Our university team needs a mining rover for next year's lunar mining competition. It gets driven from another room over the arena's Wi-Fi, so the driver has to see what it's digging. It digs simulated lunar soil, carries it back and drops it in a collector bin whose edge is 0.5 m above the arena floor. A run lasts ten minutes on one charge. I want 40 kg per trip, and at least 0.4 m/s when driving. The soil is fine, abrasive dust that gets in everywhere. There are loose rocks up to 80 mm high to drive over, and buried stones it will hit while digging. Each pass should take off at least 50 mm.

The rules fix some things. At the start it has to fit inside 1.5 m long, 0.75 m wide and 0.75 m high; after that it may unfold. It may weigh 80 kg at most. One push on a red button on the outside has to cut all drives, and the energy used in the run has to be recorded. Stay with 24 V, because that's what our chargers and spares are.

We build one a year, in the university's own metal workshop: sheet metal, welding and ordinary machining. There's no time to make moulds, dies or other special tooling for a single machine. Students put it together with hand tools, and they'll have to fix it between runs, so anything that wears or jams should come off without taking the whole rover apart.

# The design

## What the arena asks for

I budget 68 kg for the rover, so with 40 kg of soil it weighs 108 kg, or 1,060 N. Three cases size it: turning on the spot when full, a scoop striking a buried stone, and lifting the full load over the bin. The starting box is tightest in width and height. Length is free enough to let the digger stand out in front.

## Digging without leaning on the wheels

A front bucket is the simplest digger, but it fills by being pushed. An empty 68 kg rover can push with about 0.7 × 68 × 9.81 = 470 N before its wheels slip. A 600 mm bucket cutting 50 mm deep meets 300 cm² of soil.

A bucket ladder takes small bites and gets its cutting force from a motor. One scoop, 160 mm wide and 59 mm deep in the soil, meets 94 cm². Eleven scoops sit 152.4 mm apart on one 100 mm timing belt. At 0.34 m/s about 2.2 scoops pass each second, each holding about 0.32 litres struck, so digging takes little of the ten minutes.

The drive gives 20 N m, and 32 N m at its current limit. At the lip, 115 mm from the foot shaft, that is about 175 N and 280 N.

## Reaching both the ground and the hopper

A ladder that only tilts would have to stand at about 77° to cut 59 mm deep. Its head would then be 228 mm ahead of the hopper, and the lips reach only 115 mm. So the ladder also slides, from -85 to +90 mm, on two 15 mm profile guides. It digs at 52° and fully down, with its head 113 mm ahead of the hopper's front edge.

Two 750 N actuators drive the slide, against about 230 N of moving weight. One 1,500 N actuator tilts the cradle. Its lever is 147 mm when digging (220 N m) and 93 mm when upright (140 N m). The peak lip force on its longest possible lever asks 280 × 0.48 = 134 N m. All actuators have self-locking screws.

## Letting a stone pass

The ladder hangs from two pins beyond its head, and two springs press its foot down. Each gives about 250 N as fitted. On a 139 mm lever they add 2 × 250 × 0.139 / 0.736 = 94 N at the foot shaft, on top of the ladder's weight. A stone can swing the ladder 3.5°, which lifts the foot about 30 mm. A shaft in curved slots ends the swing both ways.

Each scoop is held by one row of four M4 screws, so it can follow the belt round the pulleys. Two heels on the scoop lean on fixed steel shoes beside the foot pulleys, which relieves those screws during the cut. The foot pulleys are three narrow discs without flanges, so the belt pushes soil out of their grooves. Polyethylene beds support the belt, and a plough on the lower bed throws spill aside.

## Tipping over a half-metre edge

If the hopper were hinged at the foot of its rear wall, 278 mm up, that 453 mm wall would reach the floor when tipped 45° down. So the pivot sits on two rear posts, 573 mm up. Tipped by 107°, the lip is 517 mm above the floor.

Two 750 N actuators lift on a 207 mm lever, giving 310 N m. The 400 N load, 247 mm ahead of the pivot, asks 99 N m, and the hopper a little more. Fully tipped they still give about 80 N m. If the whole load stuck, it would ask about 26 N m.

The hopper holds 21 litres level with its front edge. At 1.6 kg per litre that is 34 kg, so the last 6 kg heap up towards the higher rear.

## Wheels that turn by skidding

Four driven wheels need no steering gear. Turning on the spot at a friction of 0.7 asks about 18 N m per wheel: 0.7 × 1,060 × 0.194 / (4 × 0.315) × 0.156. Each gearmotor gives 22 N m, and 45 N m at peak. At 31 rpm the 312 mm wheels, measured over their cleats, run at 0.5 m/s.

The gears alone could let the rover creep on a slope after a stop, so a spring-applied brake of 0.2 N m sits behind each wheel motor. Through the 139:1 gears the four hold about 710 N at the ground, and a 20° slope asks 1,060 × sin 20° = 360 N. The contactor feeds them by way of the controller board, so the red button sets them, and so does a lost link.

The gearbox shaft carries torque only. It enters a hollow stainless axle in two 25 mm bearings, with a lip seal outside them.

## Making one of it

With no special tooling, the frame is 25.4 mm square 6061 tube, sawn, drilled and welded. Plates are cut by laser. The hopper, the cases and the struts are laser-cut 5052 sheet, bent on the brake, which takes tight bends well. The belt's shafts and the bushes are turned. Scoops are 304 stainless, which doesn't rust but isn't hard, so their wear is to be tested; their shells are rolled and their lips ground. Wheels are rolled rims welded to discs and turned hubs.

Welded cheeks never come out exactly true, so a 1 mm shim under each guide carriage is dressed to the gap. The carriage screws have button heads, 1.65 mm high in a 4 mm gap beside the uprights. Cap heads would leave only 1 mm, too little when the loaded frame leans.

Gearmotors, actuators, guides, bearings, belt and pulleys are bought, and so are the electronics except for one small controller board.

## Power, wires and dust

A 24 V, 10 Ah battery sits in a sealed case under the hopper. At the main fuse's 50 A it lasts 12 minutes. The electronics ride in a foam-sealed box above the ladder, with a camera looking down past the scoops. The red button opens the contactor, which cuts everything but the energy logger.

The main loom hangs in a free U between box and chassis, deep enough for all of slide and tilt. Each slide actuator's lead hangs in a free bow for the same reason.

## Building and servicing

The chassis, deck, hopper and digger are built separately. The digger is finished on a bench, lowered into the cradle and held by sixteen carriage screws and two actuator bolts. With the loom and the signal cable unplugged and their chassis clip unscrewed, it lifts out the same way. Scoops come off singly, and the belt opens at a pin joint. A wheel comes off with four screws, and holes in the axle's flange give access to the bearing housing's screws.

## Check against the brief

- **Starting size:** met. It is about 1.2 m long, 740 mm over the wheels and 747 mm high, with the ladder 5° flatter and 35 mm down. The height has only 3 mm to spare for welding errors; sliding down 10 mm more gains 7 mm. A stiff slide lead could bow out to the 750 mm width, so I want limp cable there; to be tested.
- **Mass, 80 kg:** not shown yet. The budget is 68 kg, but a sum over the pieces comes nearer 74 kg, so it must be weighed, and lightened if it's over.
- **40 kg per trip:** met by the lift; the heaped load is to be tested.
- **0.5 m bin:** missed on the arena's soil. On a level, firm floor the lip clears the edge by 17 mm. Wheels that sink in use that up, and the lip, a wheelbase behind the rear axle, drops twice as far as the rear wheels sink alone, so 9 mm there is too much. Before posts and hopper are released, the lip's drop must be measured on that soil as a full hopper tips, the hopper's pivot raised until the lip still clears the bin, and the hopper's swing past the upright ladder and its actuators' stroke worked out again. The model doesn't have this yet: its pivot is still 573 mm up.
- **0.4 m/s:** met, 0.5 m/s.
- **Ten minutes:** met at 50 A; the real draw is to be tested.
- **80 mm rocks:** met for clearance on a firm floor; climbing one with a wheel is to be tested. The lowest bolt ends are 96 mm up, and the raised scoops 103 mm. If the wheels sink more than 16 mm, the rear case bar and its bolts must sit higher; past 23 mm, so must the raised scoops. For tipping, the ladder stands upright and its scoops clear only 31 mm, so the floor at the bin must be clear. Whether it will be is a question to the team; if not, the ladder must rise 49 mm higher.
- **50 mm pass:** met in loose soil, 59 mm. Hard soil can lift the foot against its springs, so that is to be tested; more than 9 mm of lift calls for stiffer springs. There is no chute, and I expect a 100 mm cut to lose over half its soil before the hopper. It must mine in shallow passes.
- **Buried stones and dust:** to be tested. The 280 N leaves out the motor's momentum when a scoop stops dead; that shock on gearbox, coupling and scoop screws must be worked out before release.
- **Seeing the cut:** not shown. The scoops come out of the soil about 38° off the camera's axis, so its lens must take in more than 76°, and the model names no lens.
- **Wi-Fi, stop button, energy record, 24 V:** met.
- **Tooling and repair:** met.

One weak spot remains. In a full-load turn each wheel's outer bearing sees about 1.5 kN if the weight is spread evenly. The rear ones see more, because the payload's centre lies 46 mm behind the rear axle. If only two diagonal wheels touch, the 1.5 kN doubles, past the bearing's static rating of about 2.6 kN. The units need larger bearings, or more distance between them, sized for the heaviest-laden rear wheel; the model doesn't have that yet.

design.py (build123d, millimetres) builds the pieces and their assembly, and ends with product, the parts list, where each made piece names the folder of its shop programs. Its other words: bodies: what moves as one, the first standing still; joins: how the copies of a body hold; joints: a tree, each at 0 in the pose drawn; after: joints that move first; stops: copies that meet at the end of a range; loops: pins that close a linkage; couples: gears, screws, belts and cables; rolls: how it runs on the floor; springs: their two ends; cables: drawn only; order: each copy with the way it comes from, and how far; show: about six seconds of the product at work; along: threaded on before the wire is fixed; digs: goes into the ground; in_place: wound, tied or threaded where it sits; carries: the load of its use; yearly: how many are made in a year; spec: the ratings, loads, sizes and flows of such a product; drives: what moves each axis; tools: tool points with their payload. Part 1 of 4:

FILE: design.py
"""Lunar regolith mining rover: four drum wheels, a tilting and sliding bucket ladder, a tipping hopper.

x points to the rear, y to the right side, z up. Along the ladder, a runs up its slope and b square to it,
both from the tilt pivot. Sizes named ..._Y are distances from the middle plane.
"""

from math import atan2, cos, degrees, dist, hypot, pi, radians, sin, tan

from build123d import *


SIDES = (-1, 1)  # left, right
CLEAR = {3: 3.4, 4: 4.5, 5: 5.5, 6: 6.6, 8: 9}  # screw holes
PITCH = {3: 0.5, 4: 0.7, 5: 0.8, 6: 1, 8: 1.25}
SUNK = {5: 11.2, 6: 13.5}  # countersinks for ISO 10642
CLINCH_HOLE = 5.4  # for M4 clinch nuts
STUD_D, STUD_L = 6, 30  # the clinch studs that stand out of uprights and cheeks
VENT = 3  # lets the air out of a hollow that is welded shut
END_PLAY, BUSH_PRESS, BUSH_PLAY = 0.5, 0.1, 0.2  # of the plain pivots; a bush's bore closes by its press
THROUGH = 1000
BASE = (Align.CENTER, Align.CENTER, Align.MIN)
TOP = (Align.CENTER, Align.CENTER, Align.MAX)

# Chassis
TUBE, TUBE_WALL = 25.4, 3.2
FRAME_Y, RAIL_TOP, RAIL_FRONT, RAIL_REAR, LEG_BOTTOM = 238, 215, -298, 416, 109
RAIL_Y, RAIL_Z, INNER_Y = FRAME_Y - TUBE / 2, RAIL_TOP - TUBE / 2, FRAME_Y - TUBE
LEG_L, LOW_BAR_Z = RAIL_TOP - TUBE - LEG_BOTTOM, LEG_BOTTOM + TUBE / 2
FRONT_BAR_X, ANCHOR_BAR_X = -120, 80
CASE_BAR_X, REAR_BAR_X = 277, RAIL_REAR - TUBE / 2
LUG_T, LUG_W, LUG_H, LUG_GAP = 3, 20, 26, 19
PLATE_T, PLATE_R = 8, 42
AXLE_X, AXLE_Z = 194, 156
FRONT_BOLTS_X, REAR_BOLTS_X = (-285, -240, -140), (AXLE_X - 50, AXLE_X + 50)
PIVOT_X, PIVOT_Z, UPRIGHT_W, UPRIGHT_TOP = -292, 322, 76, 418
UPRIGHT_STUDS = [(-290, 370), (-263, 405)]
CHASSIS_CLIP = (-290, 247)  # takes the pull of the loom's loop

# Gearmotors, all with the face of a 62 mm planetary gearbox
GEARBOX_D, GEARBOX_L, PILOT_D, PILOT_H, FACE_PCD, FACE_THREAD = 62, 62, 40, 3, 52, 12
OUTPUT_D, OUTPUT_L, OUTPUT_IN, OUTPUT_KEY, KEYWAY_TO = 14, 39, 20, 5, 9.3  # DIN 6885 key 5 x 5
SOCKET_D = OUTPUT_D + 0.02
WHEEL_MOTOR, DIG_MOTOR, WHEEL_BRAKE = (56, 100), (48, 72), (44, 26)  # diameter, length
LEAD_BACK, LEAD_H = 14, 8  # where a motor's lead leaves it

# Wheel bearing unit, z outward from the wheel plate
BEARING_BORE, BEARING_SPLIT, BEARING_OD, BEARING_W = 25, 28.8, 37, 7  # 6805
BEARINGS_Z, SEAL_Z, SEAL_D, SEAL_W, HOUSING_L = (6, 35), 46, 28, 6, 53
BEARING_END, BEARINGS_APART = BEARINGS_Z[1] + BEARING_W, BEARINGS_Z[1] - BEARINGS_Z[0] - BEARING_W
HOUSING_BORE = 35  # DIN 471 asks 34.2 to spread the axle's circlip in
HOUSING = dict(outside=[(PILOT_D - 0.02, 4), (64, HOUSING_L)], inside=[(HOUSING_BORE, 4 + BEARINGS_Z[0]), (BEARING_OD, HOUSING_L - BEARINGS_Z[0])], start=-4)
HOUSING_GROOVE = (39, BEARING_END, 1.6)  # DIN 472: diameter, from, width
HOUSING_RING = (32.5, HOUSING_GROOVE[0], 1.5, 8)  # as it sits: bore, outside, width, gap. It has no lugs, which would rub on axle and inner ring
BEARING_SPACER = dict(outside=[(BEARING_OD - 0.1, BEARINGS_APART)], inside=[(32, BEARINGS_APART)], edge=0.3)
INNER_SPACER = dict(outside=[(BEARING_SPLIT, BEARINGS_APART)], inside=[(BEARING_BORE + 0.1, BEARINGS_APART)], edge=0.3)
AXLE_START, FLANGE_Z, FLANGE_D, FLANGE_T, WHEEL_PCD, ACCESS_D = 2, 62, 72, 10, 54, 10
AXLE_SOCKET = OUTPUT_L - PLATE_T - AXLE_START
AXLE = dict(outside=[(BEARING_BORE + 0.01, BEARING_END - AXLE_START), (SEAL_D, FLANGE_Z - BEARING_END), (FLANGE_D - 0.05, FLANGE_T)],
            inside=[(SOCKET_D, AXLE_SOCKET), (20, FLANGE_Z + FLANGE_T - AXLE_START - AXLE_SOCKET)], start=AXLE_START)
AXLE_GROOVE = (23.9, BEARINGS_Z[0] - 1.3, 1.3)  # DIN 471

# Wheels
RIM_D, RIM_W, RIM_T, WHEEL_Y = 300, 110, 3, 260
DISC_T, DISC_IN, HUB_D, HUB_SEAT, RECESS_D, WEB_T, REGISTER, HUB_VENT_Z = 2, 2, 102, 98, 93, 8, 2, 20
HUB_L = RIM_W - 2 * DISC_IN
WEB_Z = FRAME_Y + PLATE_T + FLANGE_Z + FLANGE_T - WHEEL_Y - DISC_IN
HUB = dict(outside=[(HUB_SEAT, DISC_T), (HUB_D, HUB_L - 2 * DISC_T), (HUB_SEAT, DISC_T)],
           inside=[(RECESS_D, WEB_Z - REGISTER), (FLANGE_D, REGISTER), (0, WEB_T), (RECESS_D, HUB_L - WEB_Z - WEB_T)])
DISC_GAP = 0.2  # to hub and rim, for welding
CLEATS, CLEAT_W, CLEAT_H, CLEAT_L, CLEAT_STAGGER = 12, 30, 6, 56, 22
FRONT_TURN = 15  # the front drives stand turned, so that their leads pass over the front bar

# Deck under the hopper
DECK_Y, DECK_TOP, DECK_FRONT, POST_X, POST_TOP = 161, 255, 32, 495, 546
DECK_Z, DECK_OUT, DECK_REAR = DECK_TOP - TUBE / 2, DECK_Y + TUBE / 2, POST_X + TUBE / 2
ANGLE_X, ANGLE_L, ANGLE_T, ANGLE_R, ANGLE_H = 260, 400, 3, 9, 47
STRIP_T, STRIP_L, STRIP_H = 12, 324, 25
ANGLE_FEET, ANGLE_BOLTS = (-100, 100), (-150, 0, 150)
GUSSET_T, GUSSET_FRONT, GUSSET_TOP = 3, 425, 312
GUSSET_RAIL_X, GUSSET_POST_Z = (437, 463), (274, 299)
FORK_T, FORK_W, FORK_UP, FORK_DOWN = 3, 34, 15, 52
TIP_STOP_W, TIP_STOP_L, TIP_STOP_H, TIP_STOP_TOP = 20, 25, 30, 553
PAD_D, PAD_H, PAD_Y, PADS_X = 16, 3, 165, (60, 270)

# Battery case and junction box
CASE_W, CASE_H, CASE_T, CASE_BOLT_Y = 330, 74, 1.5, 148
WASHER_D, WASHER_T = 12, 1.6  # ISO 7089 M6; two on each front bolt leave room for the lid's lip
FOAM_T, FOAM_SQUEEZE = 5, 1.6
CASE_FRONT, CASE_Z = CASE_BAR_X + TUBE / 2 + 2 * WASHER_T, LEG_BOTTOM + TUBE
CASE_L = RAIL_REAR - CASE_FRONT
CASE_X, CASE_BOLT_Z, CASE_TOP = CASE_FRONT + CASE_L / 2, RAIL_Z - 4, CASE_H + FOAM_T - FOAM_SQUEEZE + CASE_T
CASE_LID_SCREWS, CASE_GLANDS = (-35, 35), [(40, 26), (64, 26)]
BATTERY, BATTERY_AT = (117, 150, 66), (0, -60)
ISOLATOR, ISOLATOR_AT, CHARGE_AT = (40, 40, 44), (-25, 38), (22, 42)  # in the case's right end
STRAP_W, STRAP_FOOT = 25, 20
STRAP_Y, STRAP_H = BATTERY[1] / 2 + 0.5 + CASE_T, BATTERY[2] + FOAM_T - FOAM_SQUEEZE
FUSE, FUSE_AT = (60, 28, 22), (8, 80)
JUNCTION, JUNCTION_Y, JUNCTION_BOLTS = (44, 110, 76), -135, (-30, 30)
JUNCTION_FRONT = {"loom": (-32, -40, 40), "signal": (-32, -10, 11), "left hopper": (0, -14, 11), "right hopper": (20, -14, 11),  # sockets: y, z, diameter
                  "front left": (-5, -56, 11), "front right": (20, -64, 11), "tilt": (42, -56, 11)}
JUNCTION_REAR = {"rear left": (-15, -59, 11), "plus": (5, -55, 14), "minus": (23, -55, 14), "rear right": (42, -59, 11)}
SOCKET_H = 10

# Hopper
HOPPER_Y, HOPPER_T, HOPPER_SIDE_T, HOPPER_R, HOPPER_Z, HOPPER_H = 180, 2, 4, 2, 278, 400
HOPPER_IN = HOPPER_Y - HOPPER_SIDE_T
HOPPER_FRONT, HOPPER_HEEL, WALL_ANGLE = -10, 301, 62
NOTCH_X, NOTCH_H, CREST_X, CREST_R = 95, 173, 226, 25
WALL_L = HOPPER_H / sin(radians(WALL_ANGLE))
SKID, SKID_WALL, SKID_REAR, FRONT_TUBE_X, FRONT_TUBE_Y = 20, 2, 292, 14, 184
SKID_FRONT = FRONT_TUBE_X + TUBE / 2
BLOCK_W, BLOCK_H, BLOCK_BELOW, BLOCK_ABOVE = 19.05, 38.1, 20, 33
TIP_ALONG, TIP_OFF, TIP_ANGLE = 348, 26, 107  # the pivot, along and off the rear wall
STUD_X, STUD_Z, DOUBLER_T, DOUBLER_L, DOUBLER_W, DOUBLER_PITCH = 286, 651, 5, 70, 36, 36
RAM_FOOT_X = -34
HOPPER_BUSH_D, HOPPER_SLEEVE_D, SPACER_BORE = 16, 12, 8.5
HOPPER_BUSH = dict(outside=[(HOPPER_BUSH_D + BUSH_PRESS, 6), (22, 2.5)], inside=[(HOPPER_SLEEVE_D + BUSH_PLAY, 8.5)], start=-6, edge=0.3)
HOPPER_SLEEVE = dict(outside=[(HOPPER_SLEEVE_D, TUBE)], inside=[(SPACER_BORE, TUBE)], edge=0.3)

# Linear actuators: length between eyes when retracted, and stroke. Each stroke is its axis's range, so the end switches guard both ends
TILT_RAM = (215, 75)
SLIDE_RAM, HOPPER_RAM = (280, 175), (520, 305)
EYE_D, EYE_W, EYE_R, RAM_D, ROD_D, NUT_D, NUT_L = 8, 18, 10, 36, 20, 26, 12
RAM_GEARS, RAM_MOTOR_OFF, RAM_MOTOR_L, RAM_CAP = (16, 42), 40, 76, (32, 20)
CLIP_GROOVE, CLIP_D, CLIP_T, CLIP_W = 6, 12, 0.7, 0.75  # DIN 6799 and its groove
PIN_GRIP = LUG_GAP + 2 * LUG_T + 0.5
CLEVIS_PIN = dict(outside=[(EYE_D - 0.05, PIN_GRIP + 4), (13, 3)], start=-PIN_GRIP - 4)
PIN_GROOVE = (CLIP_GROOVE, -PIN_GRIP - CLIP_W, CLIP_W)
STUD_BODY, STUD_GRIP, STUD_THREAD = RAIL_Y - EYE_W / 2 - 0.3 - HOPPER_Y - DOUBLER_T, EYE_W + 0.6, 16
STUD = dict(outside=[(22, STUD_BODY), (EYE_D - 0.05, STUD_GRIP + 4)])
STUD_GROOVE = (CLIP_GROOVE, STUD_BODY + STUD_GRIP, CLIP_W)

# Cradle
SLOPE, TILT_RANGE, SLIDE_RANGE = 48, (-5, 27.5), (-85, 90)
CHEEK_Y, CHEEK_T, CHEEK_W, CHEEK_TOP, CHEEK_STUDS_A = 226, 8, 48, 212, (115, 157, 199)
TIE_FOOT, TIE_AT = (0, -52), (-90, -108)
TIE_DEPTH, TIE_MITRE = dist(TIE_FOOT, TIE_AT), 22.5
TIE_HALF, TIE_LEG_L = CHEEK_Y - TIE_DEPTH, TIE_DEPTH / cos(radians(2 * TIE_MITRE))
BUSH_D, BUSH_BORE = 20, 16
BUSH_FLANGE = FRAME_Y - CHEEK_Y - CHEEK_T - END_PLAY
PIVOT_BUSH = dict(outside=[(BUSH_D + BUSH_PRESS, PLATE_T), (28, BUSH_FLANGE)], inside=[(BUSH_BORE + BUSH_PLAY, PLATE_T + BUSH_FLANGE)], start=-PLATE_T)
PIVOT_GRIP = FRAME_Y + PLATE_T + END_PLAY - CHEEK_Y - CHEEK_T
PIVOT_PIN = dict(outside=[(BUSH_BORE, PIVOT_GRIP), (40, 6)], inside=[(8, PIVOT_GRIP + 6)])
GUIDE_W, GUIDE_H, GUIDE_L, GUIDE_A, GUIDE_HOLES = 15, 10, 340, 137, (40, 9)  # MGN15 rail
CARRIAGE_L, CARRIAGE_W, CARRIAGE_H, CARRIAGE_GAP, CARRIAGE_HOLES, CARRIAGES_A = 58, 32, 16, 4, 25, (95, 185)
SHIM_T = 1  # under each carriage; dressed to the gap that the welded cheek leaves there
SLIDE_EYE_A, SLIDE_B = 288, 46
SLIDE_FOOT_A = SLIDE_EYE_A - SLIDE_RAM[0] + SLIDE_RANGE[0]

# Outer frame
SIDE_H, SIDE_FOOT, SIDE_TOP = 50.8, -90, 338
SIDE_OUT = CHEEK_Y - SHIM_T - CARRIAGE_H
SIDE_IN = SIDE_OUT - TUBE
SLIDE_Y = (CHEEK_Y + SIDE_IN) / 2
EYE_SPACER_L = CHEEK_Y - SLIDE_Y - EYE_W / 2
EYE_SPACER = dict(outside=[(15, EYE_SPACER_L)], inside=[(SPACER_BORE, EYE_SPACER_L)])
STRUT_T, STRUT_R, STRUT_W, STRUT_EAR_W, STRUT_BOLT_B, STRUT_FLANGE_Y = 5, 7, 42, 38, 14, 222
STRUT_Y = SIDE_IN - STRUT_T
LOWER_A, SPRING_A, SPRING_Y = -65, 316, 207
HINGE_A, HINGE_B, HINGE_SWING, HINGE_LOBE = 455, -TUBE / 2, 3.5, 16  # the ladder hangs from beyond its head, so that its foot can rise 32
ARM_A, ARM_ROOT, ARM_ROOT_L, ARM_NECK = 274, 34, 34, 20  # the arm that reaches up to that hinge
STOP_V, STOP_THREAD, STOP_PLAY = 16, 15, 0.5  # a shaft between the lower struts ends that swing both ways
SPRING_D, SPRING_WIRE, SPRING_FREE, SPRING_COILS = 32, 4, 133, 9  # 250 N each: the foot rises from 200 N, and is at its stop with 270
SEAT_W, SEAT_R, SEAT_H, SEAT_COLLAR, CAP_H, SPIGOT_D, SPIGOT_L = 16, 10, 14, 3, 4, 23, 10
OUTRIGGER_D, OUTRIGGER_BORE, SLEEVE_D, SLEEVE_BORE = 20, 10, 22, 17
SPRING_SEAT = dict(outside=[(24, SEAT_R + SEAT_H - SEAT_COLLAR), (SPRING_D, SEAT_COLLAR), (SPIGOT_D, SPIGOT_L)], start=-SEAT_R)
SPRING_CAP = dict(outside=[(SPRING_D, CAP_H), (SPIGOT_D, SPIGOT_L)], inside=[(6, CAP_H + SPIGOT_L)])

# Ladder
LADDER_B, HEAD_A, LADDER_Y, LADDER_T, LADDER_W, LADDER_END = 36, 405, 90, 5, 100, 50
LADDER_OUT = LADDER_Y + LADDER_T
BELT_PITCH, PULLEY_TEETH, SCOOPS, SCOOP_TEETH = 12.7, 24, 11, 12
PITCH_R = BELT_PITCH * PULLEY_TEETH / (2 * pi)
CENTRES = BELT_PITCH * (SCOOPS * SCOOP_TEETH - PULLEY_TEETH) / 2
FOOT_A, MIDDLE_A = HEAD_A - CENTRES, HEAD_A - CENTRES / 2
PULLEY_R, PULLEY_W, PULLEY_HUB, PULLEY_WEB, BELT_W, BELT_T = 47.6, 102, 16, 16, 100, 6  # ATN12.7 profile
FOOT_PULLEY_W, FOOT_PULLEY_HUB, FOOT_PULLEYS_Y = 12, 14, (-40, 0, 40)  # narrow and without flanges, so that the belt pushes soil out of their grooves
INSERTS_Y = (-37.5, -12.5, 12.5, 37.5)  # the four inserts in a tooth of that belt
FIRST_SCOOP = 60  # belt from the last rising scoop to the head shaft
SCOOP_R, SCOOP_Y, SCOOP_T, TRAY_T, SCOOP_TAB, SCOOP_SCREW, LIP_ANGLE, LIP_LAND = 52, 80, 1.2, 2.5, 27, 18, 15, 0.3
LIP_FLARE = 30  # the lip leans out so far, and lets the soil go as the scoop comes over the head
LIP_L, LIP_H = SCOOP_R * tan(radians(LIP_FLARE)), SCOOP_R / cos(radians(LIP_FLARE))
HEEL_BACK, HEEL_DROP, HEEL_R, HEEL_FLANK, HEEL_Y, HEEL_T, HEEL_PLAY = 32, 11, 4, 40, 69, 5, 0.5  # a digging scoop leans on the shoes with its heels
SHOE_FLAT = PULLEY_R + BELT_T - HEEL_DROP - HEEL_PLAY
SHOE_R = round(hypot(HEEL_BACK, SHOE_FLAT + HEEL_PLAY + HEEL_R) - HEEL_R - HEEL_PLAY, 1)
SHOE_SPACER_L = LADDER_Y - HEEL_Y - HEEL_T
SPACER, SPACER_V, SPACER_THREAD, SPACERS_A = 16, 31, 19, (-215, 50, SPRING_A)
BED_T, BED_W, BED_L = 6, 104, 606  # the belt's teeth slide on the beds, and the lower bed roofs them
PLOUGH_L, PLOUGH_H, PLOUGH_MITRE, PLOUGH_SCREWS = 86, 20, 30, (-25, 10)
PLOUGH_A, PLOUGH_HALF = SPACERS_A[0] + (SPACER + PLOUGH_L) / 2, (BED_W - PLOUGH_L * tan(radians(PLOUGH_MITRE))) / 2
BED_HOLES = [a - MIDDLE_A for a in (*SPACERS_A, *(PLOUGH_A + x for x in PLOUGH_SCREWS))]
SPRING_B, STOP_B = LADDER_B + SPACER_V, LADDER_B + STOP_V
ARM_Y = LADDER_OUT + END_PLAY + BUSH_FLANGE
OUTRIGGER_L, STOP_SLEEVE_L = SPRING_Y - SEAT_W / 2 - LADDER_OUT, STRUT_Y - ARM_Y
OUTRIGGER = dict(outside=[(OUTRIGGER_D, OUTRIGGER_L)], inside=[(OUTRIGGER_BORE, OUTRIGGER_L)])
STOP_SLEEVE = dict(outside=[(SLEEVE_D, STOP_SLEEVE_L)], inside=[(SLEEVE_BORE, STOP_SLEEVE_L)])
UNIT_BORE, UNIT_BOLTS, UNIT_EAR, UNIT_T, UNIT_H, UNIT_RING, SHAFT_HOLE, TAKE_UP = 17, 56, 8, 8, 18, 26, 22, 8  # KFL003 flange unit
SHAFT_D, STUB_L, PULLEY_KEY, FOOT_KEY, COUPLING_KEY = 20, 24, (6, 40, 3.5), (6, 100, 3.5), (5, 22, 3)  # DIN 6885 keys: width, length, depth in the shaft
JOURNAL, UNIT_SCREW_Z = (UNIT_BORE - 0.02, UNIT_H + 1), UNIT_H - 3
SHAFT_END = LADDER_OUT + JOURNAL[1]
FOOT_SHAFT = dict(outside=[JOURNAL, (SHAFT_D, 2 * LADDER_OUT), JOURNAL], start=-SHAFT_END)
HEAD_SHAFT = dict(outside=[JOURNAL, (SHAFT_D, 2 * LADDER_OUT), JOURNAL, (OUTPUT_D, STUB_L)], start=-SHAFT_END)
COUPLING_D, COUPLING_L, COUPLING_HUB, JAW_BORE, JAW_ANGLE = 35, 50, 18, 22, 40  # a jaw coupling takes up what the bolted mount is out of line
MOUNT, MOUNT_T, MOUNT_R, MOUNT_BOLTS, STANDOFF_D, STANDOFF_L = 66, 40, 3, 53, 12, 43
MOTOR_STANDOFF = dict(outside=[(STANDOFF_D, STANDOFF_L)], inside=[(CLEAR[6], STANDOFF_L)])
SHOE_SPACER = dict(outside=[(STANDOFF_D, SHOE_SPACER_L)], inside=[(CLEAR[6], SHOE_SPACER_L)])
DIG_FACE_Y = LADDER_OUT + STANDOFF_L + MOUNT_T
JACK_A, JACK_L, JACK_BOLTS, JACK_H = FOOT_A + 64, 40, 24, 6

# Electronics box; x up the ladder from its middle, z from its underside
BOX_L, BOX_W, BOX_H, BOX_T, BOX_A, BOX_B = 500, 444, 91.5, 2, 85, 204
LID_T, LID_LIP, LID_GAP, LID_SCREW, LID_SCREWS_X = 1.5, 19, 0.4, 13, (-110, 110)
LID_SEAL_W = 10
LID_TOP = BOX_H + FOAM_T - FOAM_SQUEEZE + LID_T
STOP_AT, ANTENNA_AT, LOOM_AT = (-210, 60), (168, 70), (218, 56)
STOP_CONTACT = (30, 30, 44)
SLIDE_GLAND, DIG_GLAND, SIGNAL_AT = (222, 22), (188, 24), (150, 36)
LOOM_ELBOW, SIGNAL_ELBOW, ELBOW_THREAD = (25, 16, 34), (12, 10, 20), 11  # an elbow gland's thread, the height of its mouth, its reach
LOOM_D, SIGNAL_D, LOOM_OFF, CLIP_EAR, TIE_W, TIE_T = 17, 6, 10, 21, 4.8, 1.3
SIGNAL_OFF = (LOOM_D + SIGNAL_D) / 2
LOOM_CLIPS, LOOM_TIES = [(71, 56, 0), (14, 56, 0), (-59, 55, 3), (-147, 46, 9)], [(-180, 37, 11), (-260, 33, 18)]  # on the loom: x, z, slope
# From the last of these ties to the chassis clip, loom and signal cable hang untied in a U deep enough to take up all of slide and tilt
LOOP_RISE = (-390, 172, 29)  # x, z, slope where that U rises to the clip, beside the way of the left guide rail
# A slide actuator's lead hangs in one free bow, outboard of cheek and upright, slack enough to take up the whole stroke
BOW_TOP, BOW_FOOT = ((310, 258, 223), (1, 2, -1)), ((-72, 228, 142), (7, -9, 1))  # beside the gland and the actuator: place and way, as a, y, b
SPRING_L = BOX_B - STRUT_T - CAP_H - SPRING_B - SEAT_H
DRIVER, DRIVERS_AT = (66, 80, 24), [(x, 140) for x in range(-160, 161, 80)]
CONTACTOR, CONTACTOR_AT = (64, 44, 44), (-90, -130)
BLADE_FUSE, COIL_FUSE_AT, TILT_FUSE_AT = (50, 20, 22), (-60, -174), (65, 70)
LOGGER, LOGGER_AT = (86, 44, 24), (30, -130)
TERMINALS, TERMINALS_AT = (32, 120, 28), (112, -75)
FUSE_BLOCK, FUSE_BLOCK_AT = (110, 56, 34), (30, -30)
CONVERTER, CONVERTER_AT = (60, 44, 22), (-90, -30)
COMPUTER, COMPUTER_AT = (62, 92, 28), (-175, -10)
UNIT_FOOT = 9  # the units' two tapped feet lie so far from their ends
BOARD, BOARD_AT, BOARD_HOLES, BOARD_T, BOARD_R, BOARD_LIFT = (100, 70), (170, 30), (90, 60), 1.6, 3, 10
BOARD_PLUGS = {"supply": (-28, -28), "brakes": (30, -28), "sensors": (42, 0), "drivers": (22, 29), "computer": (-18, 29)}
CAMERA_Z = 45
PANEL, PANEL_T, PANEL_LIFT, TERMINAL_H = (470, 380), 2, 8, 8
STANDOFF_HOLES = (4.2, 7.1)  # for M3 and M5
PANEL_POSTS = [(x, y) for x in (-222, 222) for y in (-165, 0, 165)]
PANEL_Z = BOX_T + PANEL_LIFT - PANEL_T


# Places

def outward(x, y, z, side, turn=0):
    """A place on one side whose z points away from the middle plane; turn is seen from the left."""
    return Pos(x, side * y, z) * Rot(-90 * side, 0, 0) * Rot(0, 0, -side * turn)


def inward(x, y, z, side, turn=0):
    """The same, with z toward the middle plane."""
    return outward(x, -y, z, -side, turn)


def upright(y, thick, side):
    """For a plate drawn in side view that lies from y outward."""
    return Pos(0, side * (y + thick / 2) + thick / 2, 0) * Rot(90, 0, 0)


def ring_of(diameter, count, start=0):
    return [(diameter / 2 * cos(radians(start + 360 * k / count)), diameter / 2 * sin(radians(start + 360 * k / count))) for k in range(count)]


def corners(length, width):
    return [(i * length / 2, j * width / 2) for i in SIDES for j in SIDES]


def feet(size, at=(0, 0)):
    """The two tapped feet of a boxed unit, on its longer axis."""
    reach = max(size[:2]) / 2 - UNIT_FOOT
    return [(at[0] + k * reach, at[1]) if size[0] > size[1] else (at[0], at[1] + k * reach) for k in SIDES]


def spot(place, x=0, y=0, z=0):
    return (place * Pos(x, y, z)).position


def heading(place, x=0, y=0, z=0):
    return spot(place, x, y, z) - place.position


def toward(start, end):
    """At start, with x pointing at end."""
    return Pos(start) * Rot(0, -degrees(atan2(end.Z - start.Z, end.X - start.X)), 0)


def scoop_places():
    """Each scoop's screw line on the back of the belt, from the head shaft; x is the way it runs."""
    places, half, back = [], pi * PITCH_R, Pos(0, 0, PULLEY_R + BELT_T)
    for k in range(SCOOPS):
        run = (k * SCOOP_TEETH * BELT_PITCH - FIRST_SCOOP) % (2 * (CENTRES + half))
        lap, run = divmod(run, CENTRES + half)
        wheel = Pos(-CENTRES, 0, 0) * Rot(0, 180, 0) if lap else Pos(0, 0, 0)
        places.append(wheel * Rot(0, 180 * min(run / half, 1), 0) * Pos(max(run - half, 0), 0, 0) * back)
    return places


FLIP = Rot(180, 0, 0)
WHEELS = {"front left": (-AXLE_X, -1, FRONT_TURN), "front right": (-AXLE_X, 1, FRONT_TURN), "rear left": (AXLE_X, -1, 0), "rear right": (AXLE_X, 1, 0)}
HUBS = [outward(x, FRAME_Y + PLATE_T, AXLE_Z, side, turn) for x, side, turn in WHEELS.values()]
RIMS = [outward(x, WHEEL_Y, AXLE_Z, side) for x, side, _ in WHEELS.values()]
DRIVES = [outward(x, FRAME_Y, AXLE_Z, side, turn + 180 * (x > 0)) for x, side, turn in WHEELS.values()]
LADDER = Pos(PIVOT_X, 0, PIVOT_Z) * Rot(0, -SLOPE, 0)
HEAD, FOOT = LADDER * Pos(HEAD_A, 0, LADDER_B), LADDER * Pos(FOOT_A, 0, LADDER_B)
DIG_DRIVE, DIG_CAN = (HEAD * inward(0, DIG_FACE_Y, 0, -1, turn) for turn in (135, 180))
SHAFTS = [shaft * outward(0, 0, 0, -1, 135) for shaft in (HEAD, FOOT)]
BOX = LADDER * Pos(BOX_A, 0, BOX_B)
PANEL_AT = BOX * Pos(0, 0, PANEL_Z)
CASE = Pos(CASE_X, 0, CASE_Z)
STRAP = CASE * Pos(*BATTERY_AT, STRAP_H + 2 * CASE_T) * FLIP
STRAP_SCREWS = [(BATTERY_AT[0], BATTERY_AT[1] + side * (STRAP_Y + STRAP_FOOT / 2)) for side in SIDES]
JUNCTION_BOX = Pos(ANCHOR_BAR_X - TUBE / 2, JUNCTION_Y, RAIL_TOP)
TIE = LADDER * toward(Vector(TIE_AT[0], 0, TIE_AT[1]), Vector(TIE_FOOT[0], 0, TIE_FOOT[1]))
TILT_EYE, TILT_FOOT = spot(TIE, z=-TUBE / 2 - LUG_H), Vector(ANCHOR_BAR_X - TUBE / 2 - LUG_H, 0, RAIL_Z)
TILT_CASE = toward(TILT_FOOT, TILT_EYE)
SLIDE_CASES = [LADDER * Pos(SLIDE_FOOT_A, side * SLIDE_Y, SLIDE_B) for side in SIDES]
REAR_WALL = Pos(HOPPER_HEEL, 0, HOPPER_Z) * Rot(0, -WALL_ANGLE, 0)
TIP = spot(REAR_WALL, TIP_ALONG, 0, -TIP_OFF)
HOPPER_EYES = [Vector(STUD_X, side * RAIL_Y, STUD_Z) for side in SIDES]
HOPPER_CASES = [toward(Vector(RAM_FOOT_X, eye.Y, RAIL_TOP + LUG_H), eye) for eye in HOPPER_EYES]
CLEVIS_PINS = [outward(p.X, LUG_GAP / 2 + LUG_T - p.Y, p.Z, -1) for p in (TILT_FOOT, TILT_EYE, *(case.position for case in HOPPER_CASES))]
STUDS = [outward(STUD_X, HOPPER_Y + DOUBLER_T, STUD_Z, side) for side in SIDES]
UNITS = [shaft * outward(0, LADDER_OUT, 0, side) for shaft in (HEAD, FOOT) for side in SIDES]
BOX_FEET = [(a - BOX_A, side * SPRING_Y) for a in (LOWER_A, SPRING_A) for side in SIDES]
BOX_UNITS = [*((DRIVER, at) for at in DRIVERS_AT), (CONTACTOR, CONTACTOR_AT), (LOGGER, LOGGER_AT), (TERMINALS, TERMINALS_AT),
             (FUSE_BLOCK, FUSE_BLOCK_AT), (CONVERTER, CONVERTER_AT), (COMPUTER, COMPUTER_AT), (BLADE_FUSE, COIL_FUSE_AT), (BLADE_FUSE, TILT_FUSE_AT)]
BOX_UNIT_FEET = [foot for size, at in BOX_UNITS for foot in feet(size, at)]
BOARD_POSTS = [(BOARD_AT[0] + x, BOARD_AT[1] + y) for x, y in corners(*BOARD_HOLES)]
CLIP_HOLES = [(x + CLIP_EAR * sin(radians(slope)), z - CLIP_EAR * cos(radians(slope))) for x, z, slope in LOOM_CLIPS]
BOX_BANDS = [BOX * outward(x, BOX_W / 2, z, -1, slope) for x, z, slope in LOOM_CLIPS + LOOM_TIES]
CHASSIS_BANDS = [inward(x, FRAME_Y, z, -1, slope) for x, z, slope in (LOOP_RISE, (CHASSIS_CLIP[0], CHASSIS_CLIP[1] - CLIP_EAR, 0))]
HINGE = LADDER * Pos(HINGE_A, 0, HINGE_B)
COUPLINGS = [SHAFTS[0] * Pos(0, 0, SHAFT_END), SHAFTS[0] * Pos(0, 0, SHAFT_END + COUPLING_L) * FLIP]
GUIDE_HOLES_X = [(k - (GUIDE_HOLES[1] - 1) / 2) * GUIDE_HOLES[0] for k in range(GUIDE_HOLES[1])]
CARRIAGE_SCREWS = [(a + x, b) for a in CARRIAGES_A for x, b in corners(CARRIAGE_HOLES, CARRIAGE_HOLES)]
GUSSET_BOLTS = [*((x, DECK_Z) for x in GUSSET_RAIL_X), *((POST_X, z) for z in GUSSET_POST_Z)]
SPACERS = [(a, LADDER_B + k * SPACER_V) for k in (1, -1) for a in SPACERS_A]
BEDS = [LADDER * Pos(MIDDLE_A, 0, LADDER_B) * Rot(turn, 0, 0) * Pos(0, 0, SPACER_V + SPACER / 2) for turn in (0, 180)]
SCOOP_PLACES = [HEAD * place for place in scoop_places()]


# Sketches and features that many pieces share

def tube_section(width=TUBE, height=TUBE, wall=TUBE_WALL):
    with BuildSketch(Plane.YZ) as section:
        Rectangle(width, height)
        Rectangle(width - 2 * wall, height - 2 * wall, mode=Mode.SUBTRACT)
    return section.sketch


def bar_section():
    with BuildSketch(Plane.YZ) as section:
        Rectangle(TUBE, TUBE)
    return section.sketch


def contour(steps, start=0, edge=0.5, way=1):
    """Points (r, z) along steps of (diameter, length), each free corner chamfered; way is -1 in a bore."""
    points, z = [], start
    for k, (d, length) in enumerate(steps):
        low, high = (d > 0 and (not 0 <= j < len(steps) or way * (d - steps[j][0]) > 0) for j in (k - 1, k + 1))
        points += [(d / 2 - way * edge, z), (d / 2, z + edge)] if low else [(d / 2, z)]
        z += length
        points += [(d / 2, z - edge), (d / 2 - way * edge, z)] if high else [(d / 2, z)]
    return points


def turned_section(outside, inside=None, start=0, edge=0.5):
    inside = inside or [(0, sum(length for _, length in outside))]
    with BuildSketch(Plane.XZ) as section:
        Polygon(*contour(outside, start, edge), *reversed(contour(inside, start, edge, -1)), align=None)
    return section.sketch


def groove_section(groove, to):
    d, z, width = groove
    with BuildSketch(Plane.XZ) as section:
        Polygon((d / 2, z), (to / 2, z), (to / 2, z + width), (d / 2, z + width), align=None)
    return section.sketch


def folded_section(plane, points, thick, radius):
    """Sheet that lies to the left of the line through points; radius is the inside of a bend to the left."""
    with BuildSketch(plane) as section:
        with BuildLine():
            FilletPolyline(*points, radius=radius + thick)
            offset(amount=thick, side=Side.LEFT)
        make_face()
    return section.sketch


def holes(d, points, plane=Plane.XY, depth=THROUGH):
    """Through holes square to a plane; depth reaches to both sides of it."""
    with Locations(*(plane.location * Pos(*point) for point in points)):
        Cylinder(d / 2, 2 * depth, mode=Mode.SUBTRACT)


def blind_taps(d, depth, places):
    """Threads that go down from the places, with the tap drill's hole and point below them."""
    core, below = d - PITCH[d], depth + 3 * PITCH[d]
    with Locations(*places):
        Cylinder(d / 2, depth, align=TOP, mode=Mode.SUBTRACT)
        Cylinder(core / 2, below, align=TOP, mode=Mode.SUBTRACT)
        with Locations((0, 0, -below)):
            Cone(0, core / 2, core / 2 / tan(radians(59)), align=TOP, mode=Mode.SUBTRACT)


def keyway(length):
    with Locations((0, -OUTPUT_KEY / 2, 0)):
        Box(KEYWAY_TO, OUTPUT_KEY, length, align=(Align.MIN,) * 3, mode=Mode.SUBTRACT)


def tray(length, width, height, thick):
    """Four walls bent up from one floor. The relieved corners are welded shut, and the beads are left off"""
    for plane, across, along in ((Plane.XZ, length, width), (Plane.YZ, width, length)):
        extrude(folded_section(plane, [(-across / 2, height), (-across / 2, 0), (across / 2, 0), (across / 2, height)], thick, thick), along / 2 - 2 * thick, both=True)
        with Locations(*(plane.location * Pos(k * (across - thick) / 2, thick + height / 2) for k in SIDES)):
            Box(thick, height - 2 * thick, along - 2 * thick - 0.4)


def seal(length, width):
    """A foam frame in a lid, for the rim of a tray of this size."""
    with BuildSketch() as frame:
        RectangleRounded(length + LID_GAP, width + LID_GAP, 1)
        RectangleRounded(length - 2 * LID_SEAL_W, width - 2 * LID_SEAL_W, 2, mode=Mode.SUBTRACT)
    extrude(frame.sketch, FOAM_T)


def swing_slot(hinge, rest, swing, width, short=0):
    """The way of a pin from rest about hinge, counted anticlockwise; each end is so much short."""
    reach, start = dist(hinge, rest), degrees(atan2(rest[1] - hinge[1], rest[0] - hinge[0]))
    with BuildSketch() as slot:
        with BuildLine(mode=Mode.PRIVATE) as way:
            CenterArc(hinge, reach, start + min(swing, 0) + degrees(short / reach), abs(swing) - 2 * degrees(short / reach))
        SlotArc(way.line.edge(), width)
    return slot.sketch


def turned(shape):
    with BuildPart() as piece:
        revolve(turned_section(**shape), Axis.Z)
    return piece.part


# Chassis

def make_chassis_rail():
    with BuildPart() as rail:
        extrude(Pos(RAIL_FRONT, 0, 0) * tube_section(), RAIL_REAR - RAIL_FRONT)
        holes(CLEAR[8], [(x, 0) for x in FRONT_BOLTS_X + REAR_BOLTS_X], Plane.XZ)
        holes(CLEAR[6], [(ANGLE_X + x, 0) for x in ANGLE_FEET])
    return rail.part


def make_chassis_leg():
    with BuildPart() as leg:
        extrude(tube_section(), LEG_L)
    return leg.part


def make_front_bar():
    with BuildPart() as bar:
        extrude(tube_section(), INNER_Y, both=True)
        holes(VENT, [(0, 0, -TUBE / 2)], depth=TUBE / 2)
    return bar.part


def make_anchor_bar():
    """Solid, like the cradle's tie: the tilt actuator pushes on the middle of both."""
    with BuildPart() as bar:
        extrude(bar_section(), INNER_Y, both=True)
        holes(CLEAR[6], [(JUNCTION_Y + y, 0) for y in JUNCTION_BOLTS], Plane.XZ)
    return bar.part


def make_case_bar():
    with BuildPart() as bar:
        extrude(tube_section(), INNER_Y, both=True)
        holes(CLEAR[6], [(side * CASE_BOLT_Y, CASE_BOLT_Z - RAIL_Z) for side in SIDES], Plane.XZ)
    return bar.part


def make_lug():
    with BuildPart() as lug:
        with BuildSketch():
            with Locations((0, -LUG_H / 2)):
                Rectangle(LUG_W, LUG_H)
            Circle(LUG_W / 2)
        extrude(amount=LUG_T)
        Hole(EYE_D / 2 + 0.1)
    return lug.part


def gearbox_face(at, turn):
    holes(PILOT_D, [at])
    holes(CLEAR[5], [(at[0] + x, at[1] + z) for x, z in ring_of(FACE_PCD, 4, 45 + turn)])


def make_front_plate():
    """Carries a front wheel's drive, and rises as the upright of the tilt pivot."""
    front, back, rear, bottom = PIVOT_X - UPRIGHT_W / 2, PIVOT_X + UPRIGHT_W / 2, FRONT_BOLTS_X[-1] + 18, AXLE_Z - PLATE_R
    with BuildPart() as plate:
        with BuildSketch() as outline:
            Polygon((front, UPRIGHT_TOP), (front, RAIL_Z), (-AXLE_X - 30, bottom), (-AXLE_X + 30, bottom), (rear, RAIL_TOP - TUBE), (rear, RAIL_TOP + 4),
                    (back + 30, RAIL_TOP + 4), (back, RAIL_TOP + 34), (back, UPRIGHT_TOP), align=None)
            fillet(outline.vertices(), 5)
        extrude(amount=PLATE_T)
        gearbox_face((-AXLE_X, AXLE_Z), FRONT_TURN)
        holes(CLEAR[8], [(x, RAIL_Z) for x in FRONT_BOLTS_X])
        holes(BUSH_D, [(PIVOT_X, PIVOT_Z)])
        holes(4, [CHASSIS_CLIP])
        holes(STUD_D, UPRIGHT_STUDS)
    return plate.part


def make_rear_plate():
    half, top = REAR_BOLTS_X[1] - AXLE_X + 16, RAIL_TOP - AXLE_Z
    with BuildPart() as plate:
        with BuildSketch() as outline:
            Polygon((-half, top), (-half, top - TUBE), (-30, -PLATE_R), (30, -PLATE_R), (half, top - TUBE), (half, top), align=None)
            fillet(outline.vertices(), 5)
        extrude(amount=PLATE_T)
        gearbox_face((0, 0), 0)
        holes(CLEAR[8], [(x - AXLE_X, RAIL_Z - AXLE_Z) for x in REAR_BOLTS_X])
    return plate.part


def make_battery_case():
    with BuildPart() as case:
        tray(CASE_L, CASE_W, CASE_H, CASE_T)
        holes(CLEAR[6], [(REAR_BAR_X - CASE_X + CASE_BOLT_Z - RAIL_Z, side * CASE_BOLT_Y) for side in SIDES])
        holes(CLEAR[4], feet(FUSE, FUSE_AT))
        holes(CLINCH_HOLE, STRAP_SCREWS)
        front = Plane.YZ.offset(-CASE_L / 2)
        holes(CLEAR[6], [(side * CASE_BOLT_Y, CASE_BOLT_Z - CASE_Z) for side in SIDES], front, 5)
        holes(12.3, CASE_GLANDS, front, 5)
        for d, at in ((22.3, ISOLATOR_AT), (16.3, CHARGE_AT)):
            holes(d, [at], Plane.XZ.offset(-CASE_W / 2), 5)
        holes(CLINCH_HOLE, [(x, CASE_TOP - LID_SCREW) for x in CASE_LID_SCREWS], Plane.XZ)
    return case.part


def make_battery_lid():
    """Drawn on its back. Its front lip is notched over the case's washers."""
    length, bolts = CASE_L + 2 * (LID_GAP + CASE_T), CASE_Z + CASE_TOP - CASE_BOLT_Z
    with BuildPart() as lid:
        tray(length, CASE_W + 2 * (LID_GAP + CASE_T), LID_LIP, CASE_T)
        holes(CLEAR[4], [(x, LID_SCREW) for x in CASE_LID_SCREWS], Plane.XZ)
        with BuildSketch(Plane.YZ.offset(-length / 2)):
            with Locations(*((side * CASE_BOLT_Y, bolts + LID_LIP / 2) for side in SIDES)):
                SlotCenterToCenter(LID_LIP, WASHER_D + 1, rotation=90)
        extrude(amount=CASE_T, mode=Mode.SUBTRACT)
    return lid.part


def make_battery_seal():
    with BuildPart() as frame:
        seal(CASE_L, CASE_W)
    return frame.part


def make_battery_strap():
    """Drawn on its back. It presses a foam pad on the battery, which stands between the case's front and rear walls."""
    toe = STRAP_Y + STRAP_FOOT
    with BuildPart() as strap:
        extrude(folded_section(Plane.YZ, [(-toe, STRAP_H), (-STRAP_Y, STRAP_H), (-STRAP_Y, 0), (STRAP_Y, 0), (STRAP_Y, STRAP_H), (toe, STRAP_H)], CASE_T, CASE_T), STRAP_W / 2, both=True)
        holes(CLEAR[4], [(0, y - BATTERY_AT[1]) for _, y in STRAP_SCREWS])
    return strap.part


def make_battery_pad():
    with BuildPart() as pad:
        Box(STRAP_W, BATTERY[1] - 10, FOAM_T, align=BASE)
    return pad.part


# Deck and posts

def make_deck_angle():
    """Its heel lies on the x axis, and its foot points to +y."""
    heel = DECK_OUT + STRIP_T
    with BuildPart() as angle:
        extrude(folded_section(Plane.YZ, [(0, ANGLE_H), (0, 0), (FRAME_Y - heel, 0)], ANGLE_T, ANGLE_R), ANGLE_L / 2, both=True)
        holes(CLEAR[6], [(x, RAIL_Y - heel) for x in ANGLE_FEET])
        holes(CLEAR[6], [(x, DECK_Z - RAIL_TOP) for x in ANGLE_BOLTS], Plane.XZ)
    return angle.part


def make_deck_strip():
    with BuildPart() as strip:
        Box(STRIP_L, STRIP_T, STRIP_H)
        holes(CLEAR[6], [(x, 0) for x in ANGLE_BOLTS], Plane.XZ)
    return strip.part


def make_deck_rail():
    with BuildPart() as rail:
        extrude(Pos(DECK_FRONT, 0, 0) * tube_section(), DECK_REAR - DECK_FRONT)
        holes(CLEAR[6], [(x, 0) for x in (*(ANGLE_X + x for x in ANGLE_BOLTS), *GUSSET_RAIL_X)], Plane.XZ)
    return rail.part


def make_post_bar():
    with BuildPart() as bar:
        extrude(tube_section(), DECK_Y - TUBE / 2, both=True)
        holes(VENT, [(0, 0, -TUBE / 2)], depth=TUBE / 2)
    return bar.part


def make_post():
    with BuildPart() as post:
        extrude(tube_section(), POST_TOP - DECK_TOP)
        holes(CLEAR[6], [(z - DECK_TOP, 0) for z in GUSSET_POST_Z], Plane.XZ)
    return post.part


def make_gusset():
    bottom = DECK_TOP - TUBE
    with BuildPart() as gusset:
        with BuildSketch() as outline:
            Polygon((GUSSET_FRONT, bottom), (DECK_REAR, bottom), (DECK_REAR, GUSSET_TOP), (DECK_REAR - TUBE, GUSSET_TOP), (GUSSET_FRONT, DECK_TOP), align=None)
            fillet(outline.vertices(), 3)
        extrude(amount=GUSSET_T)
        holes(CLEAR[6], GUSSET_BOLTS)
    return gusset.part


def make_fork():
    """One cheek of a post's fork, about the hopper's pivot."""
    post, neck = POST_X - TIP.X, TUBE / 2 - 3
    with BuildPart() as fork:
        with BuildSketch() as outline:
            Polygon((-FORK_UP, FORK_UP), (-FORK_UP, -FORK_UP), (post - neck, POST_TOP - TIP.Z), (post - neck, -FORK_DOWN), (post + neck, -FORK_DOWN),
                    (post + neck, POST_TOP - TIP.Z), (FORK_W - FORK_UP, -FORK_UP), (FORK_W - FORK_UP, FORK_UP), align=None)
            fillet(outline.vertices(), 6)
        extrude(amount=FORK_T)
        Hole(CLEAR[8] / 2)
    return fork.part


def make_tip_stop():
    """Stands behind a post's top, at x = 0. The pivot block would land on it 2 degrees past full tip, well short of dead centre."""
    with BuildPart() as tab:
        with BuildSketch(Plane.XZ):
            Polygon((0, 0), (0, -TIP_STOP_H), (TIP_STOP_L, TIP_STOP_L - TIP_STOP_H), (TIP_STOP_L, 0), align=None)
        extrude(amount=TIP_STOP_W / 2, both=True)
    return tab.part

# Wheels and their bearing units

def make_axle_housing():
    with BuildPart() as housing:
        revolve(turned_section(**HOUSING), Axis.Z)
        revolve(groove_section(HOUSING_GROOVE, BEARING_OD - 1), Axis.Z, mode=Mode.SUBTRACT)
        holes(CLEAR[5], ring_of(FACE_PCD, 4, 45))
    return housing.part


def make_bearing_spacer():
    return turned(BEARING_SPACER)


def make_inner_spacer():
    """Carries the force from ring to ring while the axle is pressed in, so that the balls bear none."""
    return turned(INNER_SPACER)


def make_axle():
    """Hollow, keyed to the gearbox; a driver reaches the housing's screws through its flange."""
    with BuildPart() as axle:
        revolve(turned_section(**AXLE), Axis.Z)
        revolve(groove_section(AXLE_GROOVE, SEAL_D), Axis.Z, mode=Mode.SUBTRACT)
        keyway(AXLE_START + AXLE_SOCKET + 1)
        holes(8, ring_of(WHEEL_PCD, 4))
        holes(ACCESS_D, ring_of(FACE_PCD, 4, 45))
    return axle.part


def make_wheel_hub():
    with BuildPart() as hub:
        revolve(turned_section(**HUB), Axis.Z)
        holes(CLEAR[8], ring_of(WHEEL_PCD, 4))
        holes(VENT, [(0, HUB_VENT_Z)], Plane.XZ.offset(HUB_D / 2), HUB_D / 4)
    return hub.part


def make_rim():
    with BuildPart() as rim:
        with BuildSketch():
            Circle(RIM_D / 2)
            Circle(RIM_D / 2 - RIM_T, mode=Mode.SUBTRACT)
        extrude(amount=RIM_W)
    return rim.part


def make_wheel_disc():
    with BuildPart() as disc:
        with BuildSketch():
            Circle(RIM_D / 2 - RIM_T - DISC_GAP)
            Circle(HUB_SEAT / 2 + DISC_GAP, mode=Mode.SUBTRACT)
        extrude(amount=DISC_T)
    return disc.part


def make_cleat():
    with BuildPart() as cleat:
        Box(CLEAT_H, CLEAT_W, CLEAT_L)
    return cleat.part


# Hopper, drawn from the foot of its rear wall

def hopper_line():
    return [(HOPPER_FRONT - HOPPER_HEEL, NOTCH_H), (HOPPER_FRONT - HOPPER_HEEL, 0), (0, 0), (WALL_L * cos(radians(WALL_ANGLE)), HOPPER_H)]


def make_hopper_floor():
    with BuildPart() as floor:
        extrude(folded_section(Plane.XZ, hopper_line(), HOPPER_T, HOPPER_R), HOPPER_IN, both=True)
    return floor.part


def make_hopper_side():
    with BuildPart() as side:
        with BuildSketch() as outline:
            Polygon(*hopper_line(), (CREST_X - HOPPER_HEEL, HOPPER_H), (NOTCH_X - HOPPER_HEEL, NOTCH_H), align=None)
            fillet(outline.vertices().group_by(Axis.Y)[-1].sort_by(Axis.X)[0], CREST_R)
            fillet(outline.vertices().group_by(Axis.Y)[0], HOPPER_R + HOPPER_T)
        extrude(amount=HOPPER_SIDE_T)
        holes(CLEAR[8], [(STUD_X - HOPPER_HEEL, STUD_Z - HOPPER_Z)])
        holes(CLEAR[6], [(STUD_X - DOUBLER_PITCH - HOPPER_HEEL, STUD_Z - HOPPER_Z)])
    return side.part


def make_skid():
    with BuildPart() as skid:
        extrude(tube_section(SKID, SKID, SKID_WALL), SKID_REAR - SKID_FRONT)
    return skid.part


def make_front_tube():
    with BuildPart() as tube:
        extrude(tube_section(), FRONT_TUBE_Y, both=True)
    return tube.part


def make_pivot_block():
    """A short tube along the rear wall, mitred at the top; x = 0 at the pivot."""
    with BuildPart() as block:
        extrude(Pos(-BLOCK_BELOW, 0, 0) * tube_section(BLOCK_W, BLOCK_H), BLOCK_BELOW + BLOCK_ABOVE + BLOCK_H)
        split(bisect_by=Plane((BLOCK_ABOVE, 0, 0), z_dir=(1, 0, -1)), keep=Keep.BOTTOM)
        holes(HOPPER_BUSH_D, [(0, BLOCK_H / 2 - TIP_OFF)], Plane.XZ)
    return block.part


def make_hopper_bush():
    return turned(HOPPER_BUSH)


def make_hopper_sleeve():
    """Clamped between a fork's cheeks; the bushes turn on it."""
    return turned(HOPPER_SLEEVE)


def make_doubler():
    with BuildPart() as doubler:
        with BuildSketch():
            with Locations((-DOUBLER_PITCH / 2, 0)):
                RectangleRounded(DOUBLER_L, DOUBLER_W, 12)
        extrude(amount=DOUBLER_T)
        Hole(CLEAR[8] / 2)
        holes(CLEAR[6], [(-DOUBLER_PITCH, 0)])
    return doubler.part


def make_hopper_stud():
    with BuildPart() as stud:
        revolve(turned_section(**STUD), Axis.Z)
        revolve(groove_section(STUD_GROOVE, EYE_D), Axis.Z, mode=Mode.SUBTRACT)
        blind_taps(8, STUD_THREAD, [FLIP])
    return stud.part


def make_clevis_pin():
    with BuildPart() as pin:
        revolve(turned_section(**CLEVIS_PIN), Axis.Z)
        revolve(groove_section(PIN_GROOVE, EYE_D), Axis.Z, mode=Mode.SUBTRACT)
    return pin.part


# Cradle

def make_cheek():
    half, ear, (foot_a, foot_b) = CHEEK_W / 2, 16, TIE_FOOT
    with BuildPart() as cheek:
        with BuildSketch() as outline:
            Polygon((CHEEK_TOP, -half), (CHEEK_TOP, half), (-half, half), (SLIDE_FOOT_A + ear, SLIDE_B + ear), (SLIDE_FOOT_A - ear, SLIDE_B + ear),
                    (SLIDE_FOOT_A - ear, SLIDE_B), (foot_a - 30, foot_b - 27), (foot_a + 20, foot_b - 27), (foot_a + 60, -half), align=None)
            fillet(outline.vertices(), 8)
        extrude(amount=CHEEK_T)
        Hole(4.1)
        holes(8.2, [(SLIDE_FOOT_A, SLIDE_B)])
        holes(CLEAR[3], CARRIAGE_SCREWS)
        holes(STUD_D, [(a, 0) for a in CHEEK_STUDS_A])
    return cheek.part


def make_carriage_shim():
    with BuildPart() as shim:
        with BuildSketch():
            RectangleRounded(CARRIAGE_L, CARRIAGE_W + 2, 2)
        extrude(amount=SHIM_T)
        holes(CLEAR[3], corners(CARRIAGE_HOLES, CARRIAGE_HOLES))
    return shim.part


def make_tie_leg():
    """Runs at 45 degrees from the tie bar, at x = 0, to a cheek."""
    with BuildPart() as leg:
        extrude(Pos(-TUBE, 0, 0) * bar_section(), TIE_LEG_L + 2 * TUBE)
        split(bisect_by=Plane((0, 0, 0), z_dir=(1, -tan(radians(TIE_MITRE)), 0)), keep=Keep.TOP)
        split(bisect_by=Plane((TIE_LEG_L, 0, 0), z_dir=(1, -1, 0)), keep=Keep.BOTTOM)
    return leg.part


def make_tie_bar():
    with BuildPart() as bar:
        extrude(bar_section(), TIE_HALF + TUBE, both=True)
        for side in SIDES:
            split(bisect_by=Plane((side * TIE_HALF, 0, 0), z_dir=(side, tan(radians(TIE_MITRE)), 0)), keep=Keep.BOTTOM)
    return bar.part


def make_pivot_bush():
    return turned(PIVOT_BUSH)


def make_pivot_pin():
    return turned(PIVOT_PIN)


def make_eye_spacer():
    return turned(EYE_SPACER)


# Outer frame

def make_side_rail(side=-1):
    """The guide's threads lie in the outer wall."""
    with BuildPart() as rail:
        extrude(Pos(SIDE_FOOT, 0, 0) * tube_section(TUBE, SIDE_H), SIDE_TOP - SIDE_FOOT)
        holes(CLEAR[6], [(a, k * STRUT_BOLT_B) for a in (LOWER_A, SPRING_A) for k in SIDES], Plane.XZ)
        holes(3, [(GUIDE_A + x, 0) for x in GUIDE_HOLES_X], Plane.XZ.offset(TUBE / 2), 2 * TUBE_WALL)
        if side > 0:
            mirror(about=Plane.XZ, mode=Mode.REPLACE)
    return rail.part


def make_left_side_rail():
    return make_side_rail(-1)


def make_right_side_rail():
    return make_side_rail(1)


def make_arm_stub():
    """Stands on a side rail's inner wall, and carries a hinge arm."""
    length = SIDE_IN - ARM_Y - PLATE_T
    with BuildPart() as stub:
        extrude(tube_section(), length / 2, both=True)
        holes(VENT, [(0, 0, -TUBE / 2)], depth=TUBE / 2)
    return stub.part


def make_hinge_arm():
    """Drawn along a, from the hinge. It lies beside the ladder's plate, under the dig drive."""
    root, half, neck = ARM_A - HINGE_A - ARM_ROOT_L / 2, ARM_ROOT / 2, ARM_NECK / 2
    with BuildPart() as arm:
        with BuildSketch() as outline:
            Polygon((root, -half), (root + ARM_ROOT_L, -half), (0, -neck), (0, neck), (root + ARM_ROOT_L + 14, neck), (root + ARM_ROOT_L, half), (root, half), align=None)
            Circle(HINGE_LOBE)
            fillet(outline.vertices().filter_by_position(Axis.X, root, -1), 4)
        extrude(amount=PLATE_T)
        Hole(BUSH_D / 2)
    return arm.part


def strut():
    """A bar along y from a side rail up to the box, where it is bent outward, to +z."""
    extrude(folded_section(Plane.YZ, [(-SIDE_H / 2, 0), (BOX_B, 0), (BOX_B, STRUT_FLANGE_Y - STRUT_Y)], STRUT_T, STRUT_R), STRUT_W / 2, both=True)
    holes(CLEAR[6], [(0, k * STRUT_BOLT_B) for k in SIDES])
    holes(CLEAR[6], [(0, SPRING_Y - STRUT_Y)], Plane.XZ)


def make_lower_strut():
    with BuildPart() as lower:
        strut()
        with Locations((0, STOP_B, STRUT_T)):
            CounterSinkHole(CLEAR[6] / 2, SUNK[6] / 2, counter_sink_angle=90)
    return lower.part


def make_upper_strut(side=-1):
    """Its ear takes the slide actuator; the outrigger swings clear in its slot."""
    ear, hinge, rest = SLIDE_EYE_A - SPRING_A, (HINGE_A - SPRING_A, HINGE_B), (0, SPRING_B)
    with BuildPart() as upper:
        strut()
        with BuildSketch():
            with Locations((ear / 2, SLIDE_B)):
                SlotCenterToCenter(-ear, STRUT_EAR_W)
        extrude(amount=STRUT_T)
        extrude(swing_slot(hinge, rest, -HINGE_SWING, STRUT_W - 1), STRUT_T, dir=(0, 0, 1))
        extrude(swing_slot(hinge, rest, -HINGE_SWING, OUTRIGGER_D + 3), STRUT_T, both=True, mode=Mode.SUBTRACT)
        holes(8.2, [(ear, SLIDE_B)])
        if side > 0:
            mirror(about=Plane.YZ, mode=Mode.REPLACE)
    return upper.part


def make_left_upper_strut():
    return make_upper_strut(-1)


def make_right_upper_strut():
    return make_upper_strut(1)


def make_stop_shaft():
    with BuildPart() as shaft:
        Cylinder(BUSH_BORE / 2, 2 * STRUT_Y)
        blind_taps(6, STOP_THREAD, [Pos(0, 0, STRUT_Y), Pos(0, 0, -STRUT_Y) * FLIP])
    return shaft.part


def make_stop_sleeve():
    return turned(STOP_SLEEVE)


def make_outrigger():
    return turned(OUTRIGGER)


def make_spring_seat():
    """Its spigot is short: the spring leans over its whole length as the ladder swings."""
    with BuildPart() as seat:
        revolve(turned_section(**SPRING_SEAT), Axis.Z)
        with Locations(*((0, side * SEAT_W, -SEAT_R) for side in SIDES)):
            Box(SPRING_D, SEAT_W, SPRING_SEAT["outside"][0][1], align=BASE, mode=Mode.SUBTRACT)
        holes(SPACER_BORE, [(0, 0)], Plane.XZ)
    return seat.part


def make_spring_cap():
    return turned(SPRING_CAP)


def make_spring():
    with BuildPart() as spring:
        Cylinder(SPRING_D / 2, SPRING_L, align=BASE)
        Hole(SPRING_D / 2 - SPRING_WIRE)
    return spring.part


# Ladder

def make_ladder_plate():
    """Drawn along a, about the ladder's middle line. The ends of its curved slot meet a bush on the stop shaft."""
    hinge = (HINGE_A, HINGE_B - LADDER_B)
    with BuildPart() as plate:
        with BuildSketch() as outline:
            with Locations((MIDDLE_A, 0)):
                Rectangle(CENTRES + 2 * LADDER_END, LADDER_W)
            chamfer(outline.vertices().sort_by_distance((*hinge, 0))[1:], 28)
            with Locations(hinge):
                Circle(HINGE_LOBE)
            fillet(outline.vertices().filter_by(lambda corner: corner.X < HINGE_A + 1), 8)
            with Locations((FOOT_A, 0)):
                SlotCenterToCenter(TAKE_UP, SHAFT_HOLE, mode=Mode.SUBTRACT)
            with Locations(*((FOOT_A + k * UNIT_BOLTS / 2, 0) for k in SIDES)):
                SlotCenterToCenter(TAKE_UP, CLEAR[6], mode=Mode.SUBTRACT)
        extrude(amount=LADDER_T)
        holes(SHAFT_HOLE, [(HEAD_A, 0)])
        holes(CLEAR[6], [(HEAD_A + x, v) for x, v in [(-UNIT_BOLTS / 2, 0), (UNIT_BOLTS / 2, 0), *corners(MOUNT_BOLTS, MOUNT_BOLTS)]])
        holes(CLEAR[8], [(a, b - LADDER_B) for a, b in SPACERS])
        holes(CLEAR[5], [(JACK_A, k * JACK_BOLTS / 2) for k in SIDES])
        holes(8.2, [hinge])
        extrude(swing_slot(hinge, (LOWER_A, STOP_V), HINGE_SWING, BUSH_D + BUSH_PRESS + 2 * STOP_PLAY, STOP_PLAY - 0.1), LADDER_T, both=True, mode=Mode.SUBTRACT)
    return plate.part


def make_ladder_spacer():
    with BuildPart() as spacer:
        Box(SPACER, 2 * LADDER_Y, SPACER)
        blind_taps(8, SPACER_THREAD, [outward(0, LADDER_Y, 0, side) for side in SIDES])
        Hole(5 / 2)
    return spacer.part


def make_belt_bed():
    with BuildPart() as bed:
        Box(BED_L, BED_W, BED_T, align=BASE)
        with Locations(*((x, 0, BED_T) for x in BED_HOLES)):
            CounterSinkHole(CLEAR[5] / 2, SUNK[5] / 2, counter_sink_angle=90)
    return bed.part
